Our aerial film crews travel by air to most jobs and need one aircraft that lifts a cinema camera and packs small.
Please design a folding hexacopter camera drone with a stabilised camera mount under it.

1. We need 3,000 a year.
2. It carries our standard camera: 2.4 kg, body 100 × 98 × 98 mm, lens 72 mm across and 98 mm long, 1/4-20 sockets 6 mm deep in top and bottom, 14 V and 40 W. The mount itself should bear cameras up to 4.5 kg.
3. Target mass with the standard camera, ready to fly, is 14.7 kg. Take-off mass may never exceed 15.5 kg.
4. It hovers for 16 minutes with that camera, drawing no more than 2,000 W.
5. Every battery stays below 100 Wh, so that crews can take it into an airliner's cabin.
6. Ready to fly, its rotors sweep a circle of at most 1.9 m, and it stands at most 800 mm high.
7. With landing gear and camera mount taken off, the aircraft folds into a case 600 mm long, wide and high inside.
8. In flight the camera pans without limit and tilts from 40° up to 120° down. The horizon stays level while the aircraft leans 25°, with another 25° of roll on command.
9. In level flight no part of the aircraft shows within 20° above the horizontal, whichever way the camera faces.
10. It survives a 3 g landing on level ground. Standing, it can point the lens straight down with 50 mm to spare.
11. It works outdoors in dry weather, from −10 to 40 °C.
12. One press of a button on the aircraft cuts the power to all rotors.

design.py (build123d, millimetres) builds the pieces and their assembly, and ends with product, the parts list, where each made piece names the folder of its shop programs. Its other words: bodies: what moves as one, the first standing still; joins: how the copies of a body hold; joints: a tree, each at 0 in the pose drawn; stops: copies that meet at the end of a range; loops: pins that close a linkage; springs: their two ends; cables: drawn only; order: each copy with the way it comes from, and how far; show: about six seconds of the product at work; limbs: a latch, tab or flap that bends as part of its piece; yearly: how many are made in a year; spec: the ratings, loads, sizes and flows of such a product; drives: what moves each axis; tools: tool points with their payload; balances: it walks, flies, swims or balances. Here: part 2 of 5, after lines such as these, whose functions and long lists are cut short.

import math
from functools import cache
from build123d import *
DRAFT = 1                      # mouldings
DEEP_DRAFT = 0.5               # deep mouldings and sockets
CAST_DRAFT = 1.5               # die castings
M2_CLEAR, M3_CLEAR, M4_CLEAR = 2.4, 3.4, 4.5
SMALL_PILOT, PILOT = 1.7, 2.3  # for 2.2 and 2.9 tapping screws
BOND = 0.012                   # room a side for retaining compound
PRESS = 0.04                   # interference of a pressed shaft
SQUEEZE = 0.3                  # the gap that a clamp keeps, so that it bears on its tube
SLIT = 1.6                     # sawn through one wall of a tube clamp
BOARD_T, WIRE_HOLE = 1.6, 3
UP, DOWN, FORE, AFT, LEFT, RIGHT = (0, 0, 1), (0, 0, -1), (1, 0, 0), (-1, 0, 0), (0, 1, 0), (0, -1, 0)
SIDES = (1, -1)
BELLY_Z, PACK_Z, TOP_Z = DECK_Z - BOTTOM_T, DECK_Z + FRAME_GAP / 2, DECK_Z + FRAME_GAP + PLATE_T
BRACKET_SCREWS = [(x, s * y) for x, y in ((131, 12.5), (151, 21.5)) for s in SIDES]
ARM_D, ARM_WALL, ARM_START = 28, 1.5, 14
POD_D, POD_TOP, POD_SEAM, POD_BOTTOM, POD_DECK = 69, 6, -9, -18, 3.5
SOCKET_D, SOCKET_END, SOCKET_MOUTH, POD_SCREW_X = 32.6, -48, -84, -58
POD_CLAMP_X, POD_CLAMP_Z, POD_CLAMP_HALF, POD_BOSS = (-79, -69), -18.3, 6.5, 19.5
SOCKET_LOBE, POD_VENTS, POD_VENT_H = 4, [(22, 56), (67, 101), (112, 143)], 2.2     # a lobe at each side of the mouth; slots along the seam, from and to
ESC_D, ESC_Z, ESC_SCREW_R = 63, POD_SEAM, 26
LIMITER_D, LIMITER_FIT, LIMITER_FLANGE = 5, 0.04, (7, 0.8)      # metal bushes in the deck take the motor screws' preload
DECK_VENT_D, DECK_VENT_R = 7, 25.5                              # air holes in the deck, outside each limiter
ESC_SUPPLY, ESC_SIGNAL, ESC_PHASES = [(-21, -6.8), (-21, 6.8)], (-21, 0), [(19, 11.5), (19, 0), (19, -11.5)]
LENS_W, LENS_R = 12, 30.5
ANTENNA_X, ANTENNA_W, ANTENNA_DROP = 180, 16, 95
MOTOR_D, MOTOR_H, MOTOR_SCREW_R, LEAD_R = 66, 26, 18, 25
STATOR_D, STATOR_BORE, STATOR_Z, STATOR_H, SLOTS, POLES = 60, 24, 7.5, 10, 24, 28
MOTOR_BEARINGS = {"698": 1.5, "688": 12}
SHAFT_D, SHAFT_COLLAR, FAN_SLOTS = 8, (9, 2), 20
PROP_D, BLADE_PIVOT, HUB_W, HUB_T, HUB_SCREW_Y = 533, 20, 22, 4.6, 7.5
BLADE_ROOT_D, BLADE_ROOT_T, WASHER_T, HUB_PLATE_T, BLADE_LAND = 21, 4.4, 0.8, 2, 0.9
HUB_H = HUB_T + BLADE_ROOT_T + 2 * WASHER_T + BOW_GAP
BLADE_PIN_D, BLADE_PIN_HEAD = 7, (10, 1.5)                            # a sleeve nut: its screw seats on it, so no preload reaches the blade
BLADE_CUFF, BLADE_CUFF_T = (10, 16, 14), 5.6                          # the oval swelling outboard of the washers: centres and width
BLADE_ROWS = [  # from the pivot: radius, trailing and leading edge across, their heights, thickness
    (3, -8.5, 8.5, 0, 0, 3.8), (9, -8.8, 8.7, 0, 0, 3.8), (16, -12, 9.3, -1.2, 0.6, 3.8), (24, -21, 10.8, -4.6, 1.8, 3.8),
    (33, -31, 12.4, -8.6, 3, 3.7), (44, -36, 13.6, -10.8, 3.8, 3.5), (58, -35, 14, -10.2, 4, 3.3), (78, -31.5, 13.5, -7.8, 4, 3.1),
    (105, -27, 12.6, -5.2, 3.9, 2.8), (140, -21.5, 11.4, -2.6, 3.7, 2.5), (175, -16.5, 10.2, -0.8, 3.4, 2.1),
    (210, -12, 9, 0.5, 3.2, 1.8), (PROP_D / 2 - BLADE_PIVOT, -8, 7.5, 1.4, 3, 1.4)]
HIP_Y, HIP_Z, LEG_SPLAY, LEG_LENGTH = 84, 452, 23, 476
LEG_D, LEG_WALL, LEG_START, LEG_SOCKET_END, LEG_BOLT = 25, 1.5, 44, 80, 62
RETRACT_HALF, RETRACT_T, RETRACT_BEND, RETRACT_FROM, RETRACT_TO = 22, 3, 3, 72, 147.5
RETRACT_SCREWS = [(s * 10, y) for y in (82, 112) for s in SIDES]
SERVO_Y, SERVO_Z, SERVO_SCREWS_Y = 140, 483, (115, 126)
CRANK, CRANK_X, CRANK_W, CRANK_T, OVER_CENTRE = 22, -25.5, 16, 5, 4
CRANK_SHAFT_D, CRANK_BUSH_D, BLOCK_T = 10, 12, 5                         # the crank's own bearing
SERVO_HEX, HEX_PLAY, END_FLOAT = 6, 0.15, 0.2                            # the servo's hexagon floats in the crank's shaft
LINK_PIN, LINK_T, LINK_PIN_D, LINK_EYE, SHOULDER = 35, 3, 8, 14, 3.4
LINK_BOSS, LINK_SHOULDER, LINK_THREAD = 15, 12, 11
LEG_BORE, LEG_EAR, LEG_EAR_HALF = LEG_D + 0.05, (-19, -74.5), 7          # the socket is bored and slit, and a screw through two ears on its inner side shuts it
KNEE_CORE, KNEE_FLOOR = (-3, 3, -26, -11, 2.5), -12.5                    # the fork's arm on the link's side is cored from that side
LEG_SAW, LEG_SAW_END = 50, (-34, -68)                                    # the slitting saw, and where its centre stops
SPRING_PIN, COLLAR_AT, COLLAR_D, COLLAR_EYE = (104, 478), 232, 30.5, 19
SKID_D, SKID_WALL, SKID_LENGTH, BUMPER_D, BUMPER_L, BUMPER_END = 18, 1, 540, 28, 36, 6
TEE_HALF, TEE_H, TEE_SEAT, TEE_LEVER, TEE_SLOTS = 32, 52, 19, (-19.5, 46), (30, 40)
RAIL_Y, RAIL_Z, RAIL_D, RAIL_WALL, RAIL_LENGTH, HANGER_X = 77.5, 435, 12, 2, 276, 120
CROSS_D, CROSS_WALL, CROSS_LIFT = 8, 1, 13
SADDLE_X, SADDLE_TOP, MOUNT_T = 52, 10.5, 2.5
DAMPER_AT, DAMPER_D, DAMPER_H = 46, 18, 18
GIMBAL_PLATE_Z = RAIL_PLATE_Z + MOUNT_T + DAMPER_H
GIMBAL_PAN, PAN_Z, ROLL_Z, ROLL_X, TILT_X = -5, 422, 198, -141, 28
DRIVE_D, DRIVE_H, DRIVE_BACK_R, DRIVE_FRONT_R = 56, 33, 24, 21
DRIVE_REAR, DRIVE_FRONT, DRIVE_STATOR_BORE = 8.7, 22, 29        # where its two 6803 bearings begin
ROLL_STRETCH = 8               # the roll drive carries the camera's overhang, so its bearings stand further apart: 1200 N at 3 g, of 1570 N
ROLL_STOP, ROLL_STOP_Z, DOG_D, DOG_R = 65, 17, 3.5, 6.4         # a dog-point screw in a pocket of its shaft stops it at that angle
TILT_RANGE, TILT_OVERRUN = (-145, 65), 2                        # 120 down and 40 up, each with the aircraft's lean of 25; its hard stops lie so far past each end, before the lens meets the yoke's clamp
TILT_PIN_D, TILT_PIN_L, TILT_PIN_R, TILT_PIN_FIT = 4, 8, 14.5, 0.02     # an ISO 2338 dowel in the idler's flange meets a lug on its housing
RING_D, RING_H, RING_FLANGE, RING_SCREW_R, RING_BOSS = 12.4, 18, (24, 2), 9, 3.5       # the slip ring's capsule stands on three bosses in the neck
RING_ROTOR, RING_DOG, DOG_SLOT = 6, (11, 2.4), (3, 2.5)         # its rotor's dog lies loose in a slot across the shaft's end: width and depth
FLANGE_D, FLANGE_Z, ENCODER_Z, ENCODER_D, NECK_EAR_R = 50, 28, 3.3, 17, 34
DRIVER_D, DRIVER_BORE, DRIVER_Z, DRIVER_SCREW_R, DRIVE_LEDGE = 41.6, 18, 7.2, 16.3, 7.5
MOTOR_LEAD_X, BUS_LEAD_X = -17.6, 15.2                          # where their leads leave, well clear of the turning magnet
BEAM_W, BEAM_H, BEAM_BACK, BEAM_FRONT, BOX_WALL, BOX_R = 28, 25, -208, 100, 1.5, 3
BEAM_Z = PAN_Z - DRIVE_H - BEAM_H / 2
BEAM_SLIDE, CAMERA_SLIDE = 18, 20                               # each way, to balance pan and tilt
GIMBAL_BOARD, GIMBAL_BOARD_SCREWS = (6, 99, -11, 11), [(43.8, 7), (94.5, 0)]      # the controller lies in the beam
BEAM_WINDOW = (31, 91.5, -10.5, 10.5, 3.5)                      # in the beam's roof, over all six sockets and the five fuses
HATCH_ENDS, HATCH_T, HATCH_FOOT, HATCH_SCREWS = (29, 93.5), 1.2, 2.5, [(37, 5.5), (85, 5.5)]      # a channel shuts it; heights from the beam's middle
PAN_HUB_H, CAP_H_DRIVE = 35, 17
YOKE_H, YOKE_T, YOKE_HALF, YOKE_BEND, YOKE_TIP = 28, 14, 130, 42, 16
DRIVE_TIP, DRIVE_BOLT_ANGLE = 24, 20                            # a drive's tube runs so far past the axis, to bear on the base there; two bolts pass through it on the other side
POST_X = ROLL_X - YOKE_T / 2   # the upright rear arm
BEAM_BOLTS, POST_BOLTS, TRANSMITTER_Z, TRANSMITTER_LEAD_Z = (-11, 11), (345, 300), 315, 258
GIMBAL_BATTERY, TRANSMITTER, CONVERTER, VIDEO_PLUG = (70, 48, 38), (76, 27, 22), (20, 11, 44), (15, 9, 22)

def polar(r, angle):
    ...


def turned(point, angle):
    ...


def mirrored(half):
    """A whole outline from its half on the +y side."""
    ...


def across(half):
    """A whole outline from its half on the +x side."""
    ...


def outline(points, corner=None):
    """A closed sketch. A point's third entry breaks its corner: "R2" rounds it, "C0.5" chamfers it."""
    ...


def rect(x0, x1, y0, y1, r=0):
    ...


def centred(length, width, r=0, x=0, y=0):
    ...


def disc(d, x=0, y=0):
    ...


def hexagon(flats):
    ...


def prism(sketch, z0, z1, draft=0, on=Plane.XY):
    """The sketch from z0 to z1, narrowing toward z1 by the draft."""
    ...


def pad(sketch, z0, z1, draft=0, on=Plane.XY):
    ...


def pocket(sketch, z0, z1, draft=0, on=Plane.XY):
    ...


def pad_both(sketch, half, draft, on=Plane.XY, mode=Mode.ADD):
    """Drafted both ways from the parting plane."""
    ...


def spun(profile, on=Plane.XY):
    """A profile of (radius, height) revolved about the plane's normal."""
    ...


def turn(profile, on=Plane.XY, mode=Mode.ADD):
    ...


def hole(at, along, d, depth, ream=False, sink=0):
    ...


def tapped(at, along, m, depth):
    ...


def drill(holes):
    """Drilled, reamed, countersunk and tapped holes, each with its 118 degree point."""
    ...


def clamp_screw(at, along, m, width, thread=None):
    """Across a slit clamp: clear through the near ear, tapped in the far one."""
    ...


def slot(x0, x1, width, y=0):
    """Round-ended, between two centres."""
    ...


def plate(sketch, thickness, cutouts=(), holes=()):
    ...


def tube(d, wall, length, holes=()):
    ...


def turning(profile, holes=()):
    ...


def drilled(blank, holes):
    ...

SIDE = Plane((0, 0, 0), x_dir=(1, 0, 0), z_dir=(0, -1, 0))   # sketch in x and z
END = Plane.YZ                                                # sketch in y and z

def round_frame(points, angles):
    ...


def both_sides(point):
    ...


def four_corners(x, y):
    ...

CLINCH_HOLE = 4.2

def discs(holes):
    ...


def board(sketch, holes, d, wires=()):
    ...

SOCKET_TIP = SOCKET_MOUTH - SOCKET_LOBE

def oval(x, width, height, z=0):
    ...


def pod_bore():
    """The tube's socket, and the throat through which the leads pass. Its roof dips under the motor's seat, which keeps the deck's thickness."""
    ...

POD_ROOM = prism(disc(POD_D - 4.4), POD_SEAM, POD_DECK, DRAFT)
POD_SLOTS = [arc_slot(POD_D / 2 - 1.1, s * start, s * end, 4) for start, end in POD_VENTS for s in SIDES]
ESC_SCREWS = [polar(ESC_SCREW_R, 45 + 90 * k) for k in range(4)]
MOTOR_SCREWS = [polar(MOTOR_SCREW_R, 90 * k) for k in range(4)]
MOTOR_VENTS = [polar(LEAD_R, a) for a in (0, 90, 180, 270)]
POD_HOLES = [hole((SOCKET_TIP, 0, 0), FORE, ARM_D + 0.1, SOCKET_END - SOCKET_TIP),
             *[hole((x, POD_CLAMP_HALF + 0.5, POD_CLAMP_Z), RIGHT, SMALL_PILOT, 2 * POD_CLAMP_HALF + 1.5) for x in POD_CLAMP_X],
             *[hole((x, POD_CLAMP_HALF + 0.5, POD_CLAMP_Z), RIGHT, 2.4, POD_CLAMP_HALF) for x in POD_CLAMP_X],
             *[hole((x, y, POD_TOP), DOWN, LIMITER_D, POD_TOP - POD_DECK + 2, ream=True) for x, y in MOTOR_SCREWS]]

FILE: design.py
@cache
def pod_moulding():
    r = POD_D / 2
    with BuildPart() as part:
        turn([(0, POD_SEAM), (r - 0.2, POD_SEAM), (r, 0), (r - 0.1, POD_TOP, "C1.2"), (0, POD_TOP)])
        pad(disc(SOCKET_D), SOCKET_TIP, SOCKET_END + 2, 0, END)
        for s in SIDES:
            scallop = [(SOCKET_TIP - 1, s), (SOCKET_TIP + 0.2, s * 2.2), (SOCKET_MOUTH, s * 6, "R4"), (SOCKET_MOUTH + 0.3, s * SOCKET_D), (SOCKET_TIP - 1, s * SOCKET_D)]
            pocket(outline(scallop), -SOCKET_D, SOCKET_D, 0, SIDE)
        loft([oval(SOCKET_END + 2, SOCKET_D - 0.1, SOCKET_D - 0.2), oval(-27, 33, 10)], ruled=True)
        pad(rect(SOCKET_MOUTH + 0.5, -63, -POD_CLAMP_HALF - 0.1, POD_CLAMP_HALF + 0.1, 1), -13, POD_CLAMP_Z - 3.2, DRAFT)
        pad(disc(5.6, POD_SCREW_X), ARM_D / 2, POD_BOSS, DRAFT)
        pocket(disc(MOTOR_D + 1.5), POD_TOP + 10, POD_TOP, DRAFT)
        pocket(disc(POD_D + 0.6), POD_SEAM - 10, POD_SEAM, DRAFT)
        add([POD_ROOM, pod_bore()], mode=Mode.SUBTRACT)
        pocket(rect(SOCKET_MOUTH - 2, -56, -0.9, 0.9), POD_CLAMP_Z - 4, -12, DRAFT)
        for vent in POD_SLOTS:
            pocket(vent, POD_SEAM, POD_SEAM + POD_VENT_H)
        with Locations(*ESC_SCREWS):
            pad(disc(5.4), POD_DECK, ESC_Z + BOARD_T, DRAFT)
            pocket(disc(SMALL_PILOT), ESC_Z, 0)
        with Locations(*MOTOR_SCREWS):
            pocket(disc(LIMITER_D - 0.3), POD_DECK, POD_TOP)
        with PolarLocations(DECK_VENT_R, 4):
            pocket(disc(DECK_VENT_D), POD_DECK, POD_TOP)
        pocket(disc(16), POD_DECK, POD_TOP)
        pocket(disc(SMALL_PILOT, POD_SCREW_X), POD_BOSS, ARM_D / 2 - 1)
    return part.part


@cache
def make_motor_pod():
    return drilled(pod_moulding(), POD_HOLES)


@cache
def pod_cover_room():
    with BuildPart() as part:
        turn([(0, POD_SEAM), (POD_D / 2 - 2, POD_SEAM), (POD_D / 2 - 2.2, POD_BOTTOM + 1.8, "R1"), (0, POD_BOTTOM + 1.8)])
        with Locations(*ESC_SCREWS):
            pocket(disc(7.6), POD_BOTTOM, ESC_Z, DRAFT)
    return part.part


POD_COVER_PROFILE = [(0, POD_SEAM), (POD_D / 2 - 0.2, POD_SEAM), (POD_D / 2 - 0.4, POD_BOTTOM, "R1.5"), (0, POD_BOTTOM)]


@cache
def make_pod_cover():
    with BuildPart() as part:
        turn(POD_COVER_PROFILE)
        add(pod_cover_room(), mode=Mode.SUBTRACT)
        turn([(6, POD_BOTTOM), (21.8, POD_BOTTOM), (21.4, POD_BOTTOM + 0.5), (6.4, POD_BOTTOM + 0.5)], mode=Mode.SUBTRACT)
        with PolarLocations(0, 18):
            pocket(outline(mirrored([(8.5, 0.7), (20, 2)])), POD_BOTTOM, POD_BOTTOM + 1.8)
        with Locations(*ESC_SCREWS):
            pocket(disc(4.8), POD_BOTTOM, ESC_Z - 2.4, DRAFT)
            pocket(disc(2.4), POD_BOTTOM, ESC_Z)
        pocket(rect(LENS_R, POD_D, -LENS_W / 2 - 0.1, LENS_W / 2 + 0.1), POD_BOTTOM, POD_SEAM, DEEP_DRAFT)
    return part.part


@cache
def make_lamp_lens():
    with BuildPart() as part:
        pad(rect(LENS_R + 0.05, POD_D, -LENS_W / 2 - 0.05, LENS_W / 2 + 0.05), POD_BOTTOM, POD_SEAM, DEEP_DRAFT)
        turn([(0, POD_SEAM), (POD_D / 2 - 0.4, POD_SEAM), (POD_D / 2 - 0.3, POD_BOTTOM), (0, POD_BOTTOM)], mode=Mode.INTERSECT)
    return part.part


@cache
def make_speed_controller():
    return board(disc(ESC_D), ESC_SCREWS, 2.4, ESC_SUPPLY + ESC_PHASES)


HOLDER_EAR, HOLDER_FACE = (-ARM_D / 2 - 6, 5.6), ARM_D / 2 + 3.5     # the clamp screw's y and half the ears' height; the antenna's seat
HOLDER_HOLES = [hole((0, HOLDER_EAR[0], -HOLDER_EAR[1]), UP, d, depth) for d, depth in ((SMALL_PILOT, 2 * HOLDER_EAR[1] + 1), (2.4, HOLDER_EAR[1]))]


@cache
def antenna_holder_moulding():
    """A slit collar on the arm, with a tail that carries the antenna."""
    r, half, (y, ear) = ARM_D / 2, ANTENNA_W / 2, HOLDER_EAR
    with BuildPart() as part:
        pad_both(disc(ARM_D + 5.4), half, DRAFT, END)
        pad_both(rect(HOLDER_FACE - 2.8, HOLDER_FACE, -ANTENNA_DROP, 2, 1), half, DEEP_DRAFT, END)
        pad(outline([(0, -r - 1), (r + 1, -5), (r + 1, -44), (r - 3, -24, "R12")]), -1.1, 1.1, 0, END)
        pad_both(rect(y - 3.5, -r - 1, -ear, ear, 1), 3.5, DRAFT, END)
        for s in SIDES:
            pocket(disc(ARM_D + 0.24), s * half, 0, 0.7, END)
            pocket(rect(HOLDER_FACE - 4, HOLDER_FACE - 2, 20 - ANTENNA_DROP, 28 - ANTENNA_DROP), s * half, 0, DEEP_DRAFT, END)
            pocket(rect(y - 5, -r + 2, -1.1, 1.1), s * half, 0, DRAFT, END)
    return part.part


@cache
def make_antenna_holder():
    return drilled(antenna_holder_moulding(), HOLDER_HOLES)


# ---------------------------------------------------------------- rotor

BEARINGS = {"688": (8, 16, 5, 10.6), "698": (8, 19, 6, 11.5), "6803": (17, 26, 5, 19.9), "6901": (12, 24, 6, 15.8)}   # bore, outside, width, inner ring
STATOR_TOP = STATOR_Z + STATOR_H
MOTOR_BASE_PROFILE = [
    (9.5 + BOND, 0, "C0.4"), (MOTOR_D / 2, 0, "C0.4"), (MOTOR_D / 2, 3.5, "C0.4"), (13.5, 3.5, "R0.5"), (13.5, STATOR_Z), (STATOR_BORE / 2 - 0.02, STATOR_Z),
    (STATOR_BORE / 2 - 0.02, STATOR_TOP + 0.5, "C0.5"), (7, STATOR_TOP + 0.5), (7, 17), (8 + BOND, 17), (8 + BOND, 7.5, "C0.3"), (9.5 + BOND, 7.5)]
MOTOR_BASE_HOLES = [*[tapped((x, y, 0), UP, 3, 4.5) for x, y in MOTOR_SCREWS], *[hole((x, y, 0), UP, 8, 4) for x, y in MOTOR_VENTS],
                    *[hole((*polar(LEAD_R - 1, 45 + 90 * k), 0), UP, 12, 4) for k in range(4)]]


@cache
def make_motor_base():
    return turning(MOTOR_BASE_PROFILE, MOTOR_BASE_HOLES)


MOTOR_GROOVE = (7.6, MOTOR_BEARINGS["698"] - 0.9, MOTOR_BEARINGS["698"])    # DIN 471: diameter, from, to
# The shaft slides into its bearings, and is pressed into the bell up to a collar that also centres the propeller.
MOTOR_SHAFT_PROFILE = [(0, -1), (SHAFT_D / 2 - BOND, -1, "C0.4"), (SHAFT_D / 2 - BOND, 17), ((SHAFT_D + PRESS) / 2, 17.5), ((SHAFT_D + PRESS) / 2, MOTOR_H),
                       (SHAFT_COLLAR[0] / 2, MOTOR_H), (SHAFT_COLLAR[0] / 2, MOTOR_H + SHAFT_COLLAR[1], "C0.5"), (0, MOTOR_H + SHAFT_COLLAR[1])]


def grooved(profile, groove):
    d, z0, z1 = groove
    with BuildPart() as part:
        turn(profile)
        turn([(d / 2, z0), (d, z0), (d, z1), (d / 2, z1)], mode=Mode.SUBTRACT)
    return part.part


@cache
def make_motor_shaft():
    return grooved(MOTOR_SHAFT_PROFILE, MOTOR_GROOVE)


BELL_RIM, BELL_SPIGOT, BELL_FOOT, BELL_HUB, MAGNET_RING_BORE = 21, 63.56, 18.5, 17, 63.6
BELL_STOCK, BELL_STUB = 0.4, (24, 5)        # cast on for the lathe, with a ring by which it is chucked
BELL_UNDERSIDE = [(29.8, BELL_FOOT), (29.6, 21.5), (24.5, 24), (11.6, 24, "R1"), (11.3, 20), (5.3, 20)]
BELL_CROWN = [(25, MOTOR_H), (MOTOR_D / 2, BELL_RIM + 1.2)]
BELL_HOLES = [tapped((0, s * HUB_SCREW_Y, MOTOR_H), DOWN, 3, 7) for s in SIDES]


def fanned(profile):
    with BuildPart() as part:
        turn(profile)
        with PolarLocations(0, FAN_SLOTS):
            pocket(outline(mirrored([(25.2, 2.4), (29.3, 2.9)]), "R0.9"), MOTOR_H, 20, 3)
    return part.part


@cache
def motor_bell_casting():
    (d, h), more, top = BELL_STUB, BELL_STOCK, MOTOR_H + BELL_STOCK
    return fanned([*BELL_UNDERSIDE, (5.2, BELL_HUB - more), (3.2, BELL_HUB - more), (3.5, top), (d / 2 - 3, top), (d / 2 - 2.75, top + h), (d / 2 - 0.1, top + h), (d / 2, top), (24.2, top),
                   *BELL_CROWN, (MOTOR_D / 2, BELL_RIM - more), (BELL_SPIGOT / 2 + more, BELL_RIM - more), (BELL_SPIGOT / 2 + more - 0.05, BELL_FOOT)])


@cache
def make_motor_bell():
    """Spigot, shoulder and bore are turned in one set-up. Each finished rotor is balanced with putty"""
    return drilled(fanned([*BELL_UNDERSIDE, (5.2, BELL_HUB), (SHAFT_D / 2, BELL_HUB), (SHAFT_D / 2, MOTOR_H), *BELL_CROWN, (MOTOR_D / 2, BELL_RIM),
                           (BELL_SPIGOT / 2, BELL_RIM), (BELL_SPIGOT / 2, BELL_FOOT, "C0.3")]), BELL_HOLES)


HUB_OUTLINE = (2 * BLADE_PIVOT + HUB_W, HUB_W, HUB_W / 2 - 0.5)
HUB_SKETCH = centred(*HUB_OUTLINE)
HUB_HOLES = [hole((0, 0, 0), UP, SHAFT_COLLAR[0] + 0.05, HUB_H + 2, ream=True), *[hole((0, s * HUB_SCREW_Y, 0), UP, M3_CLEAR, HUB_H + 1) for s in SIDES],
             *[hole((s * BLADE_PIVOT, 0, HUB_T), DOWN, BLADE_PIN_D + 0.03, HUB_T + 1, ream=True) for s in SIDES]]


@cache
def propeller_hub_casting():
    with BuildPart() as part:
        pad(HUB_SKETCH, HUB_T, 0, CAST_DRAFT)
        pad(centred(14, HUB_W, 2), HUB_T, HUB_H, CAST_DRAFT)
        pocket(disc(SHAFT_COLLAR[0] - 0.6), HUB_H, 0, 2)
        with Locations(*[(s * BLADE_PIVOT, 0) for s in SIDES]):
            pocket(disc(BLADE_PIN_HEAD[0] + 0.5), 0, BLADE_PIN_HEAD[1] + 0.1, 2)
    return part.part


@cache
def make_propeller_hub():
    return drilled(propeller_hub_casting(), HUB_HOLES)


HUB_PLATE_HOLES = {BLADE_PIN_D + 0.1: [(s * BLADE_PIVOT, 0) for s in SIDES], M3_CLEAR: [(0, s * HUB_SCREW_Y) for s in SIDES], 6: [(s * 9, 0) for s in SIDES]}


@cache
def make_hub_plate():
    return plate(HUB_SKETCH, HUB_PLATE_T, discs(HUB_PLATE_HOLES))


def camber(row, f):
    """The point of a section's mean line that lies the fraction f of the chord behind the leading edge."""
    x, trail, lead, low, high, _ = row
    return Vector(x, lead + (trail - lead) * f, high + (low - high) * f + 0.5 * (high - low) * f * (1 - f))


def aerofoil(row):
    stations = (0, 0.06, 0.18, 0.35, 0.55, 0.78, 1)
    swell = (0, 0.5, 0.88, 1, 0.85, 0.48, 0)
    upper, lower = ([camber(row, f) + Vector(0, 0, s * (BLADE_LAND + (row[5] - BLADE_LAND) * k) / 2) for f, k in zip(stations, swell)] for s in SIDES)
    return Face(Wire([Edge.make_spline(upper, parameters=stations), Edge.make_line(upper[-1], lower[-1]),
                      Edge.make_spline(lower, parameters=stations), Edge.make_line(lower[0], upper[0])]))


@cache
def make_blade_ccw():
    with BuildPart() as part:
        loft([aerofoil(row) for row in BLADE_ROWS])
        pad_both(disc(BLADE_ROOT_D), BLADE_ROOT_T / 2, DRAFT)
        pad(slot(*BLADE_CUFF), 0, BLADE_CUFF_T / 2, 3)
        pocket(disc(17), BLADE_ROOT_T / 2, BLADE_CUFF_T)
        pocket(disc(BLADE_PIN_D + 0.2), -BLADE_ROOT_T, BLADE_ROOT_T)
    return part.part


@cache
def make_blade_cw():
    with BuildPart() as part:
        add(make_blade_ccw())
        mirror(about=Plane.XZ, mode=Mode.REPLACE)
    return part.part


# ---------------------------------------------------------------- landing gear

def link_pin(lift):
    """Where the link meets the leg, in y and z."""
    z, y = polar(LINK_PIN, LEG_SPLAY + lift)
    return Vector(HIP_Y + y, HIP_Z - z)


SERVO_AT = Vector(SERVO_Y, SERVO_Z)
CRANK_ANGLE = math.degrees(math.atan2((link_pin(0) - SERVO_AT).Y, (link_pin(0) - SERVO_AT).X)) - OVER_CENTRE
CRANK_PIN = SERVO_AT + Vector(polar(CRANK, CRANK_ANGLE))
CRANK_STOP = tuple(SERVO_AT + Vector(turned((CRANK, -CRANK_W / 2 - 5.5 / 2), CRANK_ANGLE)))[:2]     # the head of an M3 cap screw

LINK, CRANK_TRAVEL = (link_pin(0) - CRANK_PIN).length, 140 + OVER_CENTRE
CHEEK_FOOT = BELLY_Z - RETRACT_T - RETRACT_BEND
CHEEK_RIM = [(RETRACT_FROM, CHEEK_FOOT), (HIP_Y - 7, HIP_Z - 7, "R6"), (HIP_Y + 8, HIP_Z - 7, "R6"), (104, 465.5, "R6"), (124, 465.5, "R6"), (132, 473, "R6"),
             (151, 473, "R5"), (151, 487, "R3"), (RETRACT_TO, CHEEK_FOOT)]
CHEEK_CUTOUT = [(82, 485, "R2"), (84, 464, "R2"), (98, 485, "R2")]
RETRACT_WEB_HOLES = {M3_CLEAR: [(y, x) for x, y in BRACKET_SCREWS[:2]]}     # these two screws go on into the hinge bracket
RETRACT_OUT = RETRACT_HALF + RETRACT_T
RETRACT_HOLES = [
    hole((RETRACT_OUT, HIP_Y, HIP_Z), AFT, 4.1, 2 * RETRACT_OUT + 1, ream=True),
    hole((-RETRACT_OUT, SERVO_Y, SERVO_Z), FORE, CRANK_BUSH_D, RETRACT_T + 2, ream=True),
    hole((-RETRACT_OUT, *SPRING_PIN), FORE, M3_CLEAR, RETRACT_T + 1),       # lets a key reach the spring's screw
    tapped((RETRACT_OUT, *SPRING_PIN), AFT, 3, RETRACT_T + 1), tapped((-RETRACT_OUT, *CRANK_STOP), FORE, 3, RETRACT_T + 1),
    *[hole((-RETRACT_OUT, y, SERVO_Z), FORE, M3_CLEAR, RETRACT_T + 1) for y in SERVO_SCREWS_Y],
    *[tapped((x, y, BELLY_Z), DOWN, 3, RETRACT_T + 1) for x, y in RETRACT_SCREWS]]


@cache
def make_retract_housing():
    outer, foot = RETRACT_OUT, CHEEK_FOOT
    with BuildPart() as part:
        bend = [(outer, BELLY_Z, f"R{RETRACT_BEND + RETRACT_T}"), (outer, foot), (RETRACT_HALF, foot), (RETRACT_HALF, BELLY_Z - RETRACT_T, f"R{RETRACT_BEND}")]
        pad(outline(across(bend)), -RETRACT_FROM, -RETRACT_TO, 0, SIDE)
        for s in SIDES:
            pad(outline(CHEEK_RIM), s * RETRACT_HALF, s * outer, 0, END)
        pocket(outline(CHEEK_CUTOUT), -outer, outer, 0, END)
        add([prism(s, BELLY_Z, BELLY_Z - RETRACT_T) for s in discs(RETRACT_WEB_HOLES)], mode=Mode.SUBTRACT)
        drill(RETRACT_HOLES)
    return part.part


BLOCK_SKETCH = rect(-30, 10, -8, 8, 2)
BLOCK_HOLES = [hole((0, 0, BLOCK_T), DOWN, CRANK_BUSH_D, BLOCK_T + 2, ream=True), *[hole((y - SERVO_Y, 0, BLOCK_T), DOWN, M3_CLEAR, BLOCK_T + 1) for y in SERVO_SCREWS_Y]]
SERVO_FACE = CRANK_X + RETRACT_HALF - BLOCK_T       # from the crank's inner face
CRANK_SHAFT_PROFILE = [(SERVO_HEX / 2, SERVO_FACE + END_FLOAT), (CRANK_SHAFT_D / 2 - 0.02, SERVO_FACE + END_FLOAT, "C0.5"), (CRANK_SHAFT_D / 2 - 0.02, CRANK_T, "C1"), (SERVO_HEX / 2, CRANK_T)]


@cache
def make_bearing_block():
    """Doubles the cheek round the crank's bush"""
    return plate(BLOCK_SKETCH, BLOCK_T, holes=BLOCK_HOLES)


@cache
def make_crank_shaft():
    """Its outer chamfer takes the weld, which is dressed flush"""
    with BuildPart() as part:
        turn(CRANK_SHAFT_PROFILE)
        pocket(hexagon(SERVO_HEX + HEX_PLAY), SERVO_FACE, CRANK_T)
    return part.part


CRANK_SKETCH = slot(0, CRANK, CRANK_W)
CRANK_HOLES = [hole((0, 0, CRANK_T), DOWN, CRANK_SHAFT_D, CRANK_T + 2, ream=True), tapped((CRANK, 0, CRANK_T), DOWN, 5, CRANK_T + 2)]
LINK_END = [(-LINK_EYE / 2, LINK_EYE / 2, "R6.5"), (4, LINK_EYE / 2, "R6"), (11, 3.5, "R6")]
LINK_SKETCH = outline(mirrored(LINK_END + [(LINK - x, y, corner) for x, y, corner in LINK_END[::-1]]))
LINK_HOLES = [hole((x, 0, LINK_T), DOWN, LINK_PIN_D + 0.05, LINK_T + 1.5, ream=True) for x in (0, LINK)]


@cache
def make_crank():
    return plate(CRANK_SKETCH, CRANK_T, holes=CRANK_HOLES)


@cache
def make_link():
    return plate(LINK_SKETCH, LINK_T, holes=LINK_HOLES)


LINK_FACE = CRANK_X - CRANK_T
LEG_SOCKET_BORE = prism(centred(19, 5, 2), -33, -11, DEEP_DRAFT) + spun([(0, -20), (2, -20), (10.6, -32.5), (11, -LEG_START), (LEG_D / 2 - 0.8, -LEG_START), (LEG_D / 2 - 0.45, -LEG_SOCKET_END - 1), (0, -LEG_SOCKET_END - 1)])
LEG_BOSS_CORE = prism(disc(4.5, 0, -LINK_PIN), LINK_FACE - 1, -15, DEEP_DRAFT, END)
LEG_KNEE_CORE = prism(rect(*KNEE_CORE), LINK_FACE - 1, KNEE_FLOOR, 2 * CAST_DRAFT, END)
LINK_SEAT = LINK_SHOULDER - SHOULDER
LINK_TAP = tapped((LINK_FACE + LINK_SEAT, 0, -LINK_PIN), FORE, 6, LINK_THREAD + 4)
LEG_SOCKET_HOLES = [hole((RETRACT_HALF, 0, 0), AFT, 4.1, 2 * RETRACT_HALF + 1, ream=True), hole((15, 0, -LEG_BOLT), AFT, 3.1, 31),
                    hole((LEG_EAR_HALF + 0.5, *LEG_EAR), AFT, M4_CLEAR, 2 * LEG_EAR_HALF + 1.5)]


@cache
def leg_socket_casting():
    """The cup tapers into the fork, whose arm on the link's side runs straight from the pivot down to the boss"""
    half = RETRACT_HALF - 0.15
    with BuildPart() as part:
        turn([(0, -16), (5, -16), (14.6, -30, "R3"), (14.6, -71), (16, -72), (16, -LEG_SOCKET_END, "C0.6"), (0, -LEG_SOCKET_END)])
        fork = [(12, -34), (half, -8, "R6"), (half, 6), (half - 7, 6), (half - 7, -6, "R3"), (6, -13, "R4")]
        pad_both(outline([*fork[:2], *across(fork[2:]), (-half, -LINK_PIN)]), 6, CAST_DRAFT, SIDE)
        for face in SIDES:  # the other knee is webbed
            pocket(outline([(12, -11.5), (19, -6.5), (12, -27)], "R1.2"), face * 7, face * 2.5, CAST_DRAFT, SIDE)
        pad(disc(LINK_BOSS, 0, -LINK_PIN), -8, LINK_FACE, 0, END)
        pad(centred(2 * LEG_EAR_HALF + 0.1, 9.6, 1, 0, LEG_EAR[1]), LEG_D / 2 - 2, 4.5 - LEG_EAR[0], DEEP_DRAFT, SIDE)
        add([LEG_SOCKET_BORE, LEG_BOSS_CORE, LEG_KNEE_CORE], mode=Mode.SUBTRACT)
    return part.part


@cache
def make_leg_socket():
    y, z = LEG_SAW_END
    with BuildPart() as part:
        add(leg_socket_casting())
        pocket(disc(LEG_BORE), -LEG_SOCKET_END, -LEG_START)
        pocket(disc(LINK_PIN_D + 0.01, 0, -LINK_PIN), LINK_FACE, LINK_FACE + LINK_SEAT, 0, END)
        pocket(rect(y - LEG_SAW / 2, y + LEG_SAW / 2, z - 2 * LEG_SAW, z + LEG_SAW / 2, LEG_SAW / 2), -SLIT / 2, SLIT / 2, 0, END)
        drill([LINK_TAP, *LEG_SOCKET_HOLES])
    return part.part


LEG_TUBE_LENGTH = LEG_LENGTH - TEE_SEAT - LEG_START
LEG_TUBE_HOLES = [hole((LEG_D / 2, 0, LEG_TUBE_LENGTH - LEG_BOLT + LEG_START), AFT, 3.1, LEG_D + 1)]


@cache
def make_leg_tube():
    return tube(LEG_D, LEG_WALL, LEG_TUBE_LENGTH, LEG_TUBE_HOLES)


COLLAR_EAR = (-COLLAR_D / 2 - 2.6, 4.5)     # the clamp screw's y and half the ears' width
COLLAR_HOLES = [hole((-COLLAR_EAR[1], COLLAR_EAR[0], 0), FORE, d, depth) for d, depth in ((SMALL_PILOT, 2 * COLLAR_EAR[1] + 1), (2.4, COLLAR_EAR[1]))]


@cache
def spring_collar_moulding():
    y, ear = COLLAR_EAR
    with BuildPart() as part:
        pad_both(disc(COLLAR_D), 4, DRAFT)
        pad(rect(-4.5, 4.5, 13, COLLAR_EYE + 2.2, 2), -1.1, 1.1)
        pad_both(rect(-ear, ear, y - 3.2, -LEG_D / 2, 1), 3, DEEP_DRAFT)
        pocket(centred(4, 3.4, 1, 0, COLLAR_EYE - 1.7), -2, 2)
        for s in SIDES:
            pocket(disc(LEG_D + 0.2), s * 4, 0, DEEP_DRAFT)
            pocket(rect(-0.9, 0.9, y - 5, 2 - LEG_D / 2), s * 4, 0, DRAFT)
    return part.part


@cache
def make_spring_collar():
    return drilled(spring_collar_moulding(), COLLAR_HOLES)


def tee_bores():
    """The leg's socket with its slit, and the skid's bore from either end."""
    with BuildPart() as socket:
        pad(disc(LEG_D - 0.3), TEE_H + 1, TEE_SEAT, DEEP_DRAFT)
        pad(disc(21), TEE_SEAT, 11, DRAFT)
        pad(rect(-26, 0, -1, 1), TEE_H + 1, TEE_H - 24, DEEP_DRAFT)
    return [socket.part, *(prism(disc(SKID_D + 0.65), s * (TEE_HALF + 1), 0, DEEP_DRAFT, END) for s in SIDES)]


TEE_HOLES = [hole((0, 0, TEE_H), DOWN, LEG_D + 0.1, TEE_H - TEE_SEAT)]


@cache
def skid_tee_moulding():
    x, z = TEE_LEVER
    with BuildPart() as part:
        turn([(0, -TEE_HALF), (12.6, -TEE_HALF, "C0.6"), (12.6, -TEE_HALF + 4), (11.6, -TEE_HALF + 5), (11.6, TEE_HALF - 5), (12.6, TEE_HALF - 4), (12.6, TEE_HALF, "C0.6"), (0, TEE_HALF)], END)
        turn([(0, 0), (10, 0), (15.2, 13), (15.2, TEE_H, "C0.6"), (0, TEE_H)])
        add([prism(rect(x - 6, -11, z - 6.5, z + 5.5, 2), 0, side, DRAFT, SIDE) for side in (5, -8)])
        pocket(Pos(x, z) * Rot(0, 0, 90) * hexagon(7.3), -8, -5, DRAFT, SIDE)     # holds the lever's nut
        pad_both(outline(across([(21, 10), (14, 18.5)])), 1.2, 0, SIDE)
        for height in TEE_SLOTS:
            for s in SIDES:
                pocket(slot(11.5, 20, 4.8, height), s * 14, 0, DRAFT, SIDE)
        add(tee_bores(), mode=Mode.SUBTRACT)
        pocket(disc(4.2, x, z), -6, 6, 0, SIDE)
    return part.part


@cache
def make_skid_tee():
    return drilled(skid_tee_moulding(), TEE_HOLES)


@cache
def make_skid():
    return tube(SKID_D, SKID_WALL, SKID_LENGTH)


@cache
def make_skid_bumper():
    r, bore = BUMPER_D / 2, SKID_D / 2 - 0.15
    return turning([(0, BUMPER_END), (r - 3, BUMPER_END, "R3"), (r - 2, 0), (r, -2, "R1"), (r, -9, "R0.5"), (r - 1, -9.5), (r - 1, -11.5), (r, -12, "R0.5"), (r, -19, "R1"),
                    (r - 2.2, -21), (r - 2.8, BUMPER_END - BUMPER_L, "R1"), (bore, BUMPER_END - BUMPER_L, "C0.8"), (bore, 0), (0, 0)])


# ---------------------------------------------------------------- payload frame

HANGER_H = BELLY_Z - RAIL_Z
HANGER_PROFILE = [(0, HANGER_H), (9.5, HANGER_H, "C0.5"), (9.5, HANGER_H - 26), (8.5, HANGER_H - 28), (8.5, -10, "C0.8"), (0, -10)]
HANGER_HOLES = [hole((0, 0, -10), UP, 13, HANGER_H - 5), hole((8.5, 0, 0), AFT, RAIL_D + 0.1, 18), hole((0, 8.5, CROSS_LIFT), RIGHT, CROSS_D + 0.1, 18),
                tapped((0, 0, HANGER_H), DOWN, 3, 7.5)]
CROSS_LENGTH = 2 * RAIL_Y + 18


@cache
def make_rail_hanger():
    return turning(HANGER_PROFILE, HANGER_HOLES)


@cache
def make_rail():
    return tube(RAIL_D, RAIL_WALL, RAIL_LENGTH)


@cache
def make_cross_tube():
    return tube(CROSS_D, CROSS_WALL, CROSS_LENGTH)


@cache
def make_rail_cap():
    return turning([(0, 2.5), (7.8, 2.5, "R2.5"), (8, -7, "R0.5"), (RAIL_D / 2 - 0.1, -7, "C0.5"), (RAIL_D / 2 - 0.1, 0), (0, 0)])


SADDLE, SADDLE_FROM, SADDLE_SCREW = (12, 16), -13.5, -9.5
SADDLE_HOLES = [hole((SADDLE[0] / 2, 0, 0), AFT, RAIL_D + 0.1, SADDLE[0] + 1), tapped((0, 0, SADDLE_TOP), DOWN, 3, 6),
                *clamp_screw((0, SADDLE[1] / 2, SADDLE_SCREW), RIGHT, 3, SADDLE[1])]


@cache
def make_rail_saddle():
    with BuildPart() as part:
        pad(centred(*SADDLE), SADDLE_FROM, SADDLE_TOP)
        pocket(centred(SADDLE[0], SLIT), SADDLE_FROM, 0)
        drill(SADDLE_HOLES)
    return part.part


DAMPERS = four_corners(DAMPER_AT, DAMPER_AT)
DRIVE_BACK_SCREWS = [polar(DRIVE_BACK_R, 45 + 90 * k) for k in range(4)]
CAP_SCREWS = DRIVE_BACK_SCREWS + both_sides(polar(DRIVE_BACK_R, DRIVE_BOLT_ANGLE))
NECK_EARS = [polar(NECK_EAR_R, 45 + 90 * k) for k in range(4)]
RAIL_PLATE_SKETCH = outline(round_frame([(SADDLE_X + 9, RAIL_Y + 9, "R6"), (SADDLE_X - 9, RAIL_Y + 9, "R6"), (30, 56, "R10"),
                                         (-30, 56, "R10"), (9 - SADDLE_X, RAIL_Y + 9, "R6"), (-SADDLE_X - 9, RAIL_Y + 9, "R6")], (0, 180)))
RAIL_PLATE_HOLES = {M3_CLEAR: DAMPERS + four_corners(SADDLE_X, RAIL_Y)}
RAIL_PLATE_WINDOWS = [disc(2 * NECK_EAR_R + 14)]
GIMBAL_PLATE_SKETCH = outline(round_frame([(40, 0, "R20"), (DAMPER_AT + 16, DAMPER_AT, "R8"), (DAMPER_AT, DAMPER_AT + 16, "R8")], (0, 90, 180, 270)))
GIMBAL_PLATE_HOLES = {M3_CLEAR: DAMPERS, CLINCH_HOLE: NECK_EARS}
GIMBAL_PLATE_WINDOWS = [disc(20), *discs({7.5: DRIVE_BACK_SCREWS})]


@cache
def make_rail_plate():
    return plate(RAIL_PLATE_SKETCH, MOUNT_T, discs(RAIL_PLATE_HOLES) + RAIL_PLATE_WINDOWS)


@cache
def make_gimbal_plate():
    return plate(GIMBAL_PLATE_SKETCH, MOUNT_T, discs(GIMBAL_PLATE_HOLES) + GIMBAL_PLATE_WINDOWS)


# ---------------------------------------------------------------- gimbal

def cup_room(depth, floor, screws, boss, draft):
    with BuildPart() as part:
        pad(disc(DRIVE_D - 5), 0, floor - depth, draft)
        for x, y in screws:
            pocket(Rot(0, 0, math.degrees(math.atan2(y, x))) * rect(math.hypot(x, y) - boss / 2, DRIVE_D / 2 + boss, -boss / 2, boss / 2, boss / 2), floor - depth, 0, draft)
    return part.part


def cup(depth, floor, screws, boss, draft):
    """A drive's round cover, open at z = 0, with screw bosses along its wall."""
    r, lean = DRIVE_D / 2, depth * math.tan(math.radians(draft))
    turn([(0, 0), (r, 0), (r - lean, -depth, "R2"), (0, -depth)])
    add(cup_room(depth, floor, screws, boss, draft), mode=Mode.SUBTRACT)


NECK_H, NECK_EAR_T, NECK_FLOOR = GIMBAL_PLATE_Z - PAN_Z, 3, 2.5
NECK_CUP = (NECK_H, NECK_FLOOR, DRIVE_BACK_SCREWS, 7.4, DEEP_DRAFT)     # depth, floor, screws, bosses, draft
RING_SCREWS, RING_SEAT = [polar(RING_SCREW_R, a) for a in (60, 180, 300)], NECK_FLOOR + RING_BOSS
RING_TOP = RING_SEAT + RING_FLANGE[1] + RING_H


@cache
def make_gimbal_neck():
    with BuildPart() as part:
        cup(*NECK_CUP)
        with PolarLocations(0, 4, 45):      # ears: the whole gimbal comes off downward by four screws
            pad(rect(DRIVE_D / 2 - 2, NECK_EAR_R + 5, -5, 5, 2), 0, -NECK_EAR_T, DRAFT)
            pocket(disc(M3_CLEAR, NECK_EAR_R), 0, -NECK_EAR_T)
        # a ring centres it in the drive's recess
        turn([(DRIVER_D / 2 - 1.5, -NECK_H), (DRIVER_D / 2 + 0.1, -NECK_H), (DRIVER_D / 2 + 0.1, -NECK_H - 1.5, "C0.4"), (DRIVER_D / 2 - 1.5, -NECK_H - 1.5)])
        with Locations(*RING_SCREWS):
            pad(disc(5.2), NECK_FLOOR - NECK_H, RING_SEAT - NECK_H, DRAFT)
            pocket(disc(SMALL_PILOT), RING_SEAT - NECK_H, -NECK_H)
        pocket(disc(RING_DOG[0] + 1), -NECK_H, NECK_FLOOR - NECK_H)
        pocket(centred(6, 11, 2, BUS_LEAD_X), -NECK_H, NECK_FLOOR - NECK_H)      # passes the bus plug
        with Locations(*DRIVE_BACK_SCREWS):
            pocket(disc(4.3), 0, -NECK_H, DEEP_DRAFT)
    return part.part


def drive_base_profile(more=0):
    recess, seat, front = DRIVER_D / 2 + 0.2, DRIVE_STATOR_BORE / 2 - 0.02, DRIVE_FRONT + more
    return [(recess, 0, "C0.4"), (DRIVE_D / 2, 0, "C0.5"), (DRIVE_D / 2, 13 + more, "C0.5"), (15.3, 13 + more), (15.3, 16.5 + more), (seat, 16.5 + more), (seat, front + 5, "C0.4"),
            (13 + BOND, front + 5, "C0.3"), (13 + BOND, front), (12, front), (12, DRIVE_REAR + 5), (13 + BOND, DRIVE_REAR + 5), (13 + BOND, DRIVE_LEDGE, "C0.4"), (recess, DRIVE_LEDGE)]


def drive_base_holes(more=0):
    return [*[tapped((x, y, 0), UP, 3, 9) for x, y in CAP_SCREWS], *[tapped((x, y, DRIVE_LEDGE), UP, 2, 6.4) for x, y in DRIVER_SCREWS],
            hole((MOTOR_LEAD_X, 0, DRIVE_LEDGE), UP, 4, 6 + more)]


DRIVER_SCREWS = [(0, s * DRIVER_SCREW_R) for s in SIDES]
ROLL_BASE_HOLES = [*drive_base_holes(ROLL_STRETCH), tapped((DRIVE_D / 2, 0, ROLL_STOP_Z), AFT, 5, 18)]
# The bell only carries the magnets. The load goes through the shaft, which is of one piece with its flange.
DRIVE_BELL_PROFILE = [(26.05, 13.6, "C0.4"), (DRIVE_D / 2, 13.6, "C0.4"), (DRIVE_D / 2, DRIVE_H, "C1"), (FLANGE_D / 2 + 0.03, DRIVE_H, "C0.3"), (FLANGE_D / 2 + 0.03, FLANGE_Z),
                      (24, FLANGE_Z), (24, 25.5), (26.05, 25.5)]
DRIVE_GROOVE = (16.2, DRIVE_REAR - 1.1, DRIVE_REAR)      # DIN 471
DRIVE_BORE, ROLL_BORE, DRIVE_JOURNAL = 8, 6.5, 8.5 - BOND
STOP_TURN = 37                 # the stop's pocket is milled in two halves, each turned so far from the middle
STOP_REACH = DRIVE_JOURNAL * math.sin(math.radians(ROLL_STOP - STOP_TURN) + math.asin(DOG_D / 2 / DRIVE_JOURNAL))
STOP_POCKETS = {s: (*sorted((-5.5 * s, s * (STOP_REACH - 2))), 4) for s in SIDES}     # centres and width
STOP_FLOOR = 4.6


def drive_shaft_profile(more=0, bore=DRIVE_BORE):
    front, flange, face = DRIVE_FRONT + 5 + more, FLANGE_Z + more, DRIVE_H + more
    return [(bore / 2, ENCODER_Z, "C0.5"), (6, ENCODER_Z, "C0.4"), (6, ENCODER_Z + 3), (DRIVE_JOURNAL, ENCODER_Z + 3, "C0.3"), (DRIVE_JOURNAL, front), (9.8, front), (9.8, flange),
            (FLANGE_D / 2, flange, "C0.3"), (FLANGE_D / 2, face, "C0.3"), (6.5, face), (6.5, face - 1), (bore / 2, face - 1, "C0.5")]


def drive_shaft_holes(more=0):
    return [tapped((*polar(DRIVE_FRONT_R, 90 * k), DRIVE_H + more), DOWN, 3, 6) for k in range(4)]


@cache
def make_drive_base():
    return turning(drive_base_profile(), drive_base_holes())


@cache
def make_roll_base():
    return turning(drive_base_profile(ROLL_STRETCH), ROLL_BASE_HOLES)


@cache
def make_drive_bell():
    return turning(DRIVE_BELL_PROFILE)


@cache
def make_drive_shaft():
    width, depth = DOG_SLOT
    with BuildPart() as part:
        add(grooved(drive_shaft_profile(), DRIVE_GROOVE))
        pocket(centred(ENCODER_D, width), ENCODER_Z, ENCODER_Z + depth)
        drill(drive_shaft_holes())
    return part.part


@cache
def make_roll_shaft():
    with BuildPart() as part:
        add(grooved(drive_shaft_profile(ROLL_STRETCH, ROLL_BORE), DRIVE_GROOVE))
        for s, half in STOP_POCKETS.items():
            pocket(slot(*half, ROLL_STOP_Z), STOP_FLOOR, DRIVE_JOURNAL + 1, 0, END.rotated((0, 0, s * STOP_TURN)))
        drill(drive_shaft_holes(ROLL_STRETCH))
    return part.part


@cache
def make_driver_board():
    return plate(disc(DRIVER_D), BOARD_T, [disc(DRIVER_BORE), slot(-DRIVER_D, MOTOR_LEAD_X, 4), *discs({2.2: DRIVER_SCREWS})])


@cache
def make_gimbal_board():
    return board(rect(*GIMBAL_BOARD, 2), GIMBAL_BOARD_SCREWS, CLINCH_HOLE)


CAP_SEAT, CAP_BACK = YOKE_T - SQUEEZE, -CAP_H_DRIVE - SQUEEZE      # the channel's depth; where the cap's back lies on its drive
DRIVE_CAP_CUP = (CAP_H_DRIVE, CAP_H_DRIVE - CAP_SEAT, DRIVE_BACK_SCREWS, 7.4, CAST_DRAFT)
DRIVE_CAP_CHANNEL = prism(rect(-DRIVE_TIP - 0.5, DRIVE_D, -YOKE_H / 2 - 0.3, YOKE_H / 2 + 0.3), 0, -CAP_SEAT, DRAFT)
CAP_LEAD = 8                   # the camera's supply leaves this far toward the tube's end
DRIVE_CAP_HOLES = [*[hole((x, y, 0), DOWN, M3_CLEAR, CAP_H_DRIVE + 1) for x, y in CAP_SCREWS], hole((-CAP_LEAD, 0, -CAP_H_DRIVE), UP, 6, 4)]


@cache
def drive_cap_casting():
    with BuildPart() as part:
        pad(rect(-DRIVE_TIP - 2.4, 0, -YOKE_H / 2 - 2.2, YOKE_H / 2 + 2.2, 2.5), 0, -CAP_SEAT - 1.5, CAST_DRAFT)      # covers the corners of the tube's end
        cup(*DRIVE_CAP_CUP)
        add(DRIVE_CAP_CHANNEL, mode=Mode.SUBTRACT)
    return part.part


@cache
def make_drive_cap():
    return drilled(drive_cap_casting(), DRIVE_CAP_HOLES)


PAN_HUB_SCREWS = [(0, s * DRIVE_FRONT_R) for s in SIDES]
PAN_HUB_CUP = (PAN_HUB_H, 2.5, PAN_HUB_SCREWS, 7.4, CAST_DRAFT)
PAN_HUB_CHANNEL = prism(centred(DRIVE_D + 4, BEAM_W + 0.95), 0, SQUEEZE - BEAM_H, DRAFT)
PAN_HUB_HOLES = [hole((x, y, 0), DOWN, M3_CLEAR, PAN_HUB_H + 1) for x, y in PAN_HUB_SCREWS]


@cache
def pan_hub_casting():
    with BuildPart() as part:
        cup(*PAN_HUB_CUP)
        add(PAN_HUB_CHANNEL, mode=Mode.SUBTRACT)
    return part.part


@cache
def make_pan_hub():
    return drilled(pan_hub_casting(), PAN_HUB_HOLES)


def box_tube(width, height, z0, z1, holes, on=Plane.XY):
    with BuildPart() as part:
        pad(centred(width, height, BOX_R), z0, z1, 0, on)
        pocket(centred(width - 2 * BOX_WALL, height - 2 * BOX_WALL, BOX_R - BOX_WALL), z0, z1, 0, on)
        drill(holes)
    return part.part


BEAM_HOLES = [hole((0, 0, BEAM_H / 2), DOWN, 10, 3), *[hole((x, y, -BEAM_H / 2), UP, M3_CLEAR, 3) for x, y in GIMBAL_BOARD_SCREWS],
              *[tapped((x, s * BEAM_W / 2, z), (0, -s, 0), 2.5, BOX_WALL + 1.5) for x, z in HATCH_SCREWS for s in SIDES]]
BEAM_BOLT_SLOT = (POST_X + BEAM_BOLTS[0] - BEAM_SLIDE, POST_X + BEAM_BOLTS[1] + BEAM_SLIDE, 4.2)      # centres and width
BEAM_LEAD_SLOT = (POST_X - BEAM_SLIDE, POST_X + BEAM_SLIDE, 12)
POST_FROM, POST_TO = ROLL_Z - DRIVE_TIP, BEAM_Z - BEAM_H / 2 - 1
POST_HOLES = [hole((YOKE_T / 2, 0, ROLL_Z), AFT, 10, 2), hole((YOKE_T / 2, 0, ROLL_Z + BUS_LEAD_X), AFT, 8, 2),
              hole((-YOKE_T / 2, 0, ROLL_Z - CAP_LEAD), FORE, 6, 2), hole((-YOKE_T / 2, 0, TRANSMITTER_LEAD_Z), FORE, 6, 2),
              *[hole((0, YOKE_H / 2, z), RIGHT, M3_CLEAR, YOKE_H + 1) for z in POST_BOLTS], *[hole((YOKE_T / 2, v, ROLL_Z + u), AFT, M3_CLEAR, YOKE_T + 1) for u, v in CAP_SCREWS[4:]]]


@cache
def make_pan_beam():
    with BuildPart() as part:
        add(box_tube(BEAM_W, BEAM_H, BEAM_BACK, BEAM_FRONT, BEAM_HOLES, END))
        pocket(slot(*BEAM_BOLT_SLOT), -BEAM_W, BEAM_W, 0, SIDE)
        pocket(slot(*BEAM_LEAD_SLOT), -BEAM_H, 0)
        pocket(rect(*BEAM_WINDOW), 0, BEAM_H)
    return part.part


HATCH_IN = BEAM_W / 2 + 0.05
HATCH_SECTION = outline(across([(HATCH_IN, BEAM_H / 2, f"R{BOX_R - 0.5}"), (HATCH_IN, HATCH_FOOT, "C0.4"), (HATCH_IN + HATCH_T, HATCH_FOOT), (HATCH_IN + HATCH_T, BEAM_H / 2 + HATCH_T, f"R{BOX_R + 0.7}")]))
HATCH_HOLES = [hole((x, s * (HATCH_IN + HATCH_T), z), (0, -s, 0), 2.9, HATCH_T + 1) for x, z in HATCH_SCREWS for s in SIDES]


@cache
def make_beam_hatch():
    with BuildPart() as part:
        pad(HATCH_SECTION, *HATCH_ENDS, 0, END)
        drill(HATCH_HOLES)
    return part.part


@cache
def make_rear_arm():
    return box_tube(YOKE_T, YOKE_H, POST_FROM, POST_TO, POST_HOLES)


ARM_CHEEK_SKETCH = outline([(-17, BEAM_Z + 15, "R4"), (17, BEAM_Z + 15, "R4"), (17, 310, "R20"), (11, 286, "R6"), (-11, 286, "R6"), (-17, 310, "R20")])
ARM_CHEEK_CUTOUTS = [*[disc(4.2, x, BEAM_Z) for x in BEAM_BOLTS], rect(-M3_CLEAR / 2, M3_CLEAR / 2, 294, 352, M3_CLEAR / 2)]
ARM_CHEEK_T = 3


@cache
def make_arm_cheek():
    return plate(ARM_CHEEK_SKETCH, ARM_CHEEK_T, ARM_CHEEK_CUTOUTS)


def end_plug(width, height):
    with BuildPart() as part:
        pad(centred(width, height, 3), 0, 4, 12)
        pad(centred(width - 2 * BOX_WALL - 0.1, height - 2 * BOX_WALL - 0.1, 1.6), 0, -4, DEEP_DRAFT)
        pocket(centred(width - 6.6, height - 6.6, 1), -4, 2, DRAFT)
    return part.part


@cache
def make_beam_plug():
    return end_plug(BEAM_W, BEAM_H)


@cache
def make_yoke_plug():
    return end_plug(YOKE_T, YOKE_H)


# The battery's T-shaped foot slides down behind four lips onto a ledge, and a thumb latch snaps over it
DOCK_FLOOR, DOCK_LIP, DOCK_T, DOCK_PLAY, DOCK_SLEEVE = 2.5, 5.2, 7.4, 0.2, 18
FOOT_HALF, FOOT_NECK, FOOT_ENDS, DOCK_BARB = 21.4, 18.2, (-16.6, 14), 1.2
DOCK_WINDOW, DOCK_BLADES = (16, 10, 2), (-4, 0, 4)
DOCK_SCREW = (0, -BEAM_H / 2 - 2.2, GIMBAL_BOARD_SCREWS[1][0] - BEAM_FRONT)
DOCK_HOLES = [hole(DOCK_SCREW, LEFT, M3_CLEAR, 3)]


def dock_lips():
    return [rect(s * (FOOT_NECK + DOCK_PLAY), s * (FOOT_HALF + DOCK_PLAY), y, y + 8) for y in (-14, 2) for s in SIDES]

@cache
def battery_dock_moulding():
    half, high, wall, (ledge, top) = GIMBAL_BATTERY[1] / 2, GIMBAL_BATTERY[2] / 2, FOOT_HALF + DOCK_PLAY, FOOT_ENDS
    with BuildPart() as part:
        pad(outline(across([(half, -high, "R2"), (half, 12), (18.5, 12, "R0.5"), (18.5, high, "R2")])), 0, DOCK_FLOOR)
        pad(outline(across([(wall, ledge), (wall, 12), (half, 12), (half, -high, "R2")])), DOCK_FLOOR, DOCK_T, DEEP_DRAFT)
        for lip in dock_lips():     # each is moulded through a window
            pocket(lip, 0, DOCK_LIP)
            pad(lip, DOCK_LIP, DOCK_T)
            pad(Pos(math.copysign(1, lip.center().X), 0) * lip, DOCK_LIP, DOCK_T)
        pad(outline([(half - 2, -high), (half + 3.6, -high, "R2"), (half + 3.6, 19), (half + 6, 26, "R1"), (half + 2, 27, "R1"), (FOOT_HALF - DOCK_BARB, top + 1.2), (FOOT_HALF - DOCK_BARB, top + 0.1),
                     (half + 1.2, top + 0.1, "R0.5"), (half + 1.2, -14), (half - 2, -14)]), 0, DOCK_T, DEEP_DRAFT)
        pad(centred(BEAM_W + 4.6, BEAM_H + 4.6, 5), 0, -DOCK_SLEEVE, DRAFT)
        pocket(centred(BEAM_W + 0.45, BEAM_H + 0.45, 3), -DOCK_SLEEVE, 0, DEEP_DRAFT)
        pocket(rect(-BEAM_W, BEAM_W, HATCH_FOOT - 0.6, BEAM_H), -DOCK_SLEEVE, HATCH_ENDS[1] + 0.5 - BEAM_FRONT, DRAFT)      # room for the hatch
        pocket(centred(*DOCK_WINDOW), 0, DOCK_FLOOR)
    return part.part


@cache
def make_battery_dock():
    return drilled(battery_dock_moulding(), DOCK_HOLES)


YOKE_BACK = ROLL_X + DRIVE_H + ROLL_STRETCH + YOKE_T / 2
IDLER_END, DRIVE_END = TILT_X + YOKE_TIP, TILT_X + DRIVE_TIP
IDLER_SPIGOT, YOKE_LEAD_Y = 18, 50
YOKE_HOLES = [
    hole((YOKE_BACK - YOKE_T / 2, 0, 0), FORE, 10, 3), hole((YOKE_BACK, YOKE_LEAD_Y, -YOKE_H / 2), UP, 6, 2), hole((TILT_X + CAP_LEAD, YOKE_HALF + YOKE_T / 2, 0), RIGHT, 6, 2),
    *[hole((YOKE_BACK + YOKE_T / 2, s * DRIVE_FRONT_R, 0), AFT, d, depth) for d, depth in ((M3_CLEAR, YOKE_T + 1), (6.5, 3)) for s in SIDES],
    hole((TILT_X - BUS_LEAD_X, YOKE_HALF - YOKE_T / 2, 0), LEFT, 8, 2), hole((TILT_X, -YOKE_HALF - YOKE_T / 2, 0), LEFT, IDLER_SPIGOT + 0.1, YOKE_T + 1),
    *[hole((TILT_X - u, YOKE_HALF - YOKE_T / 2, v), LEFT, M3_CLEAR, YOKE_T + 1) for u, v in CAP_SCREWS[4:]]]


@cache
def make_roll_yoke():
    with BuildPart() as part:
        with BuildLine() as path:
            FilletPolyline((DRIVE_END, YOKE_HALF), (YOKE_BACK, YOKE_HALF), (YOKE_BACK, -YOKE_HALF), (IDLER_END, -YOKE_HALF), radius=YOKE_BEND)
        with BuildSketch(END.offset(DRIVE_END)):
            with Locations((YOKE_HALF, 0)):
                RectangleRounded(YOKE_T, YOKE_H, BOX_R)
                RectangleRounded(YOKE_T - 2 * BOX_WALL, YOKE_H - 2 * BOX_WALL, BOX_R - BOX_WALL, mode=Mode.SUBTRACT)
        sweep(path=path.line)
        drill(YOKE_HOLES)
    return part.part


YOKE_CLAMP_W, YOKE_CLAMP_BACK = 28, YOKE_T / 2 + 6
YOKE_CLAMP_SECTION = outline(mirrored([(YOKE_T / 2, YOKE_H / 2 + 0.2, "R1"), (SQUEEZE - YOKE_T / 2, YOKE_H / 2 + 0.2, "R0.5"), (SQUEEZE - YOKE_T / 2, 26, "R1"), (YOKE_CLAMP_BACK, 26, "R2")]))
YOKE_CLAMP_HOLES = [hole((YOKE_CLAMP_BACK, s * DRIVE_FRONT_R, YOKE_CLAMP_W / 2), AFT, M3_CLEAR, YOKE_T + 7) for s in SIDES]


@cache
def make_yoke_clamp():
    """Holds the yoke to the roll drive's flange against the camera's overhang"""
    return plate(YOKE_CLAMP_SECTION, YOKE_CLAMP_W, holes=YOKE_CLAMP_HOLES)


IDLER_SEAT, IDLER_BORE, IDLER_GAP = 19, 14, 0.5
IDLER_RIM, IDLER_STEP = FLANGE_Z - IDLER_GAP, DRIVE_H - TILT_PIN_L - IDLER_GAP
TILT_PIN_AT = polar(TILT_PIN_R, sum(TILT_RANGE) / 2)
IDLER_LUG = polar(TILT_PIN_R, (TILT_RANGE[1] - TILT_RANGE[0]) / 2 + TILT_OVERRUN)[0] - TILT_PIN_D / 2
IDLER_HOUSING_PROFILE = [(IDLER_BORE / 2, -YOKE_T - 1), (IDLER_SPIGOT / 2, -YOKE_T - 1, "C0.8"), (IDLER_SPIGOT / 2, 0), (16, 0, "C1"), (16, IDLER_RIM, "C0.2"), (12 + BOND, IDLER_RIM, "C0.4"),
                         (12 + BOND, IDLER_SEAT), (10.5, IDLER_SEAT), (10.5, 4), (IDLER_BORE / 2, 4)]
IDLER_SHAFT_PROFILE = [(0, IDLER_SEAT - 1), (6 - BOND, IDLER_SEAT - 1, "C0.5"), (6 - BOND, IDLER_SEAT + 6), (7.5, IDLER_SEAT + 6), (7.5, FLANGE_Z),
                       (FLANGE_D / 2, FLANGE_Z, "C0.5"), (FLANGE_D / 2, DRIVE_H, "C0.5"), (0, DRIVE_H)]
IDLER_SHAFT_HOLES = [*[tapped((s * DRIVE_FRONT_R, 0, DRIVE_H), DOWN, 3, 6) for s in SIDES],
                     hole((*TILT_PIN_AT, DRIVE_H), DOWN, TILT_PIN_D - TILT_PIN_FIT, DRIVE_H - FLANGE_Z + 2, ream=True)]
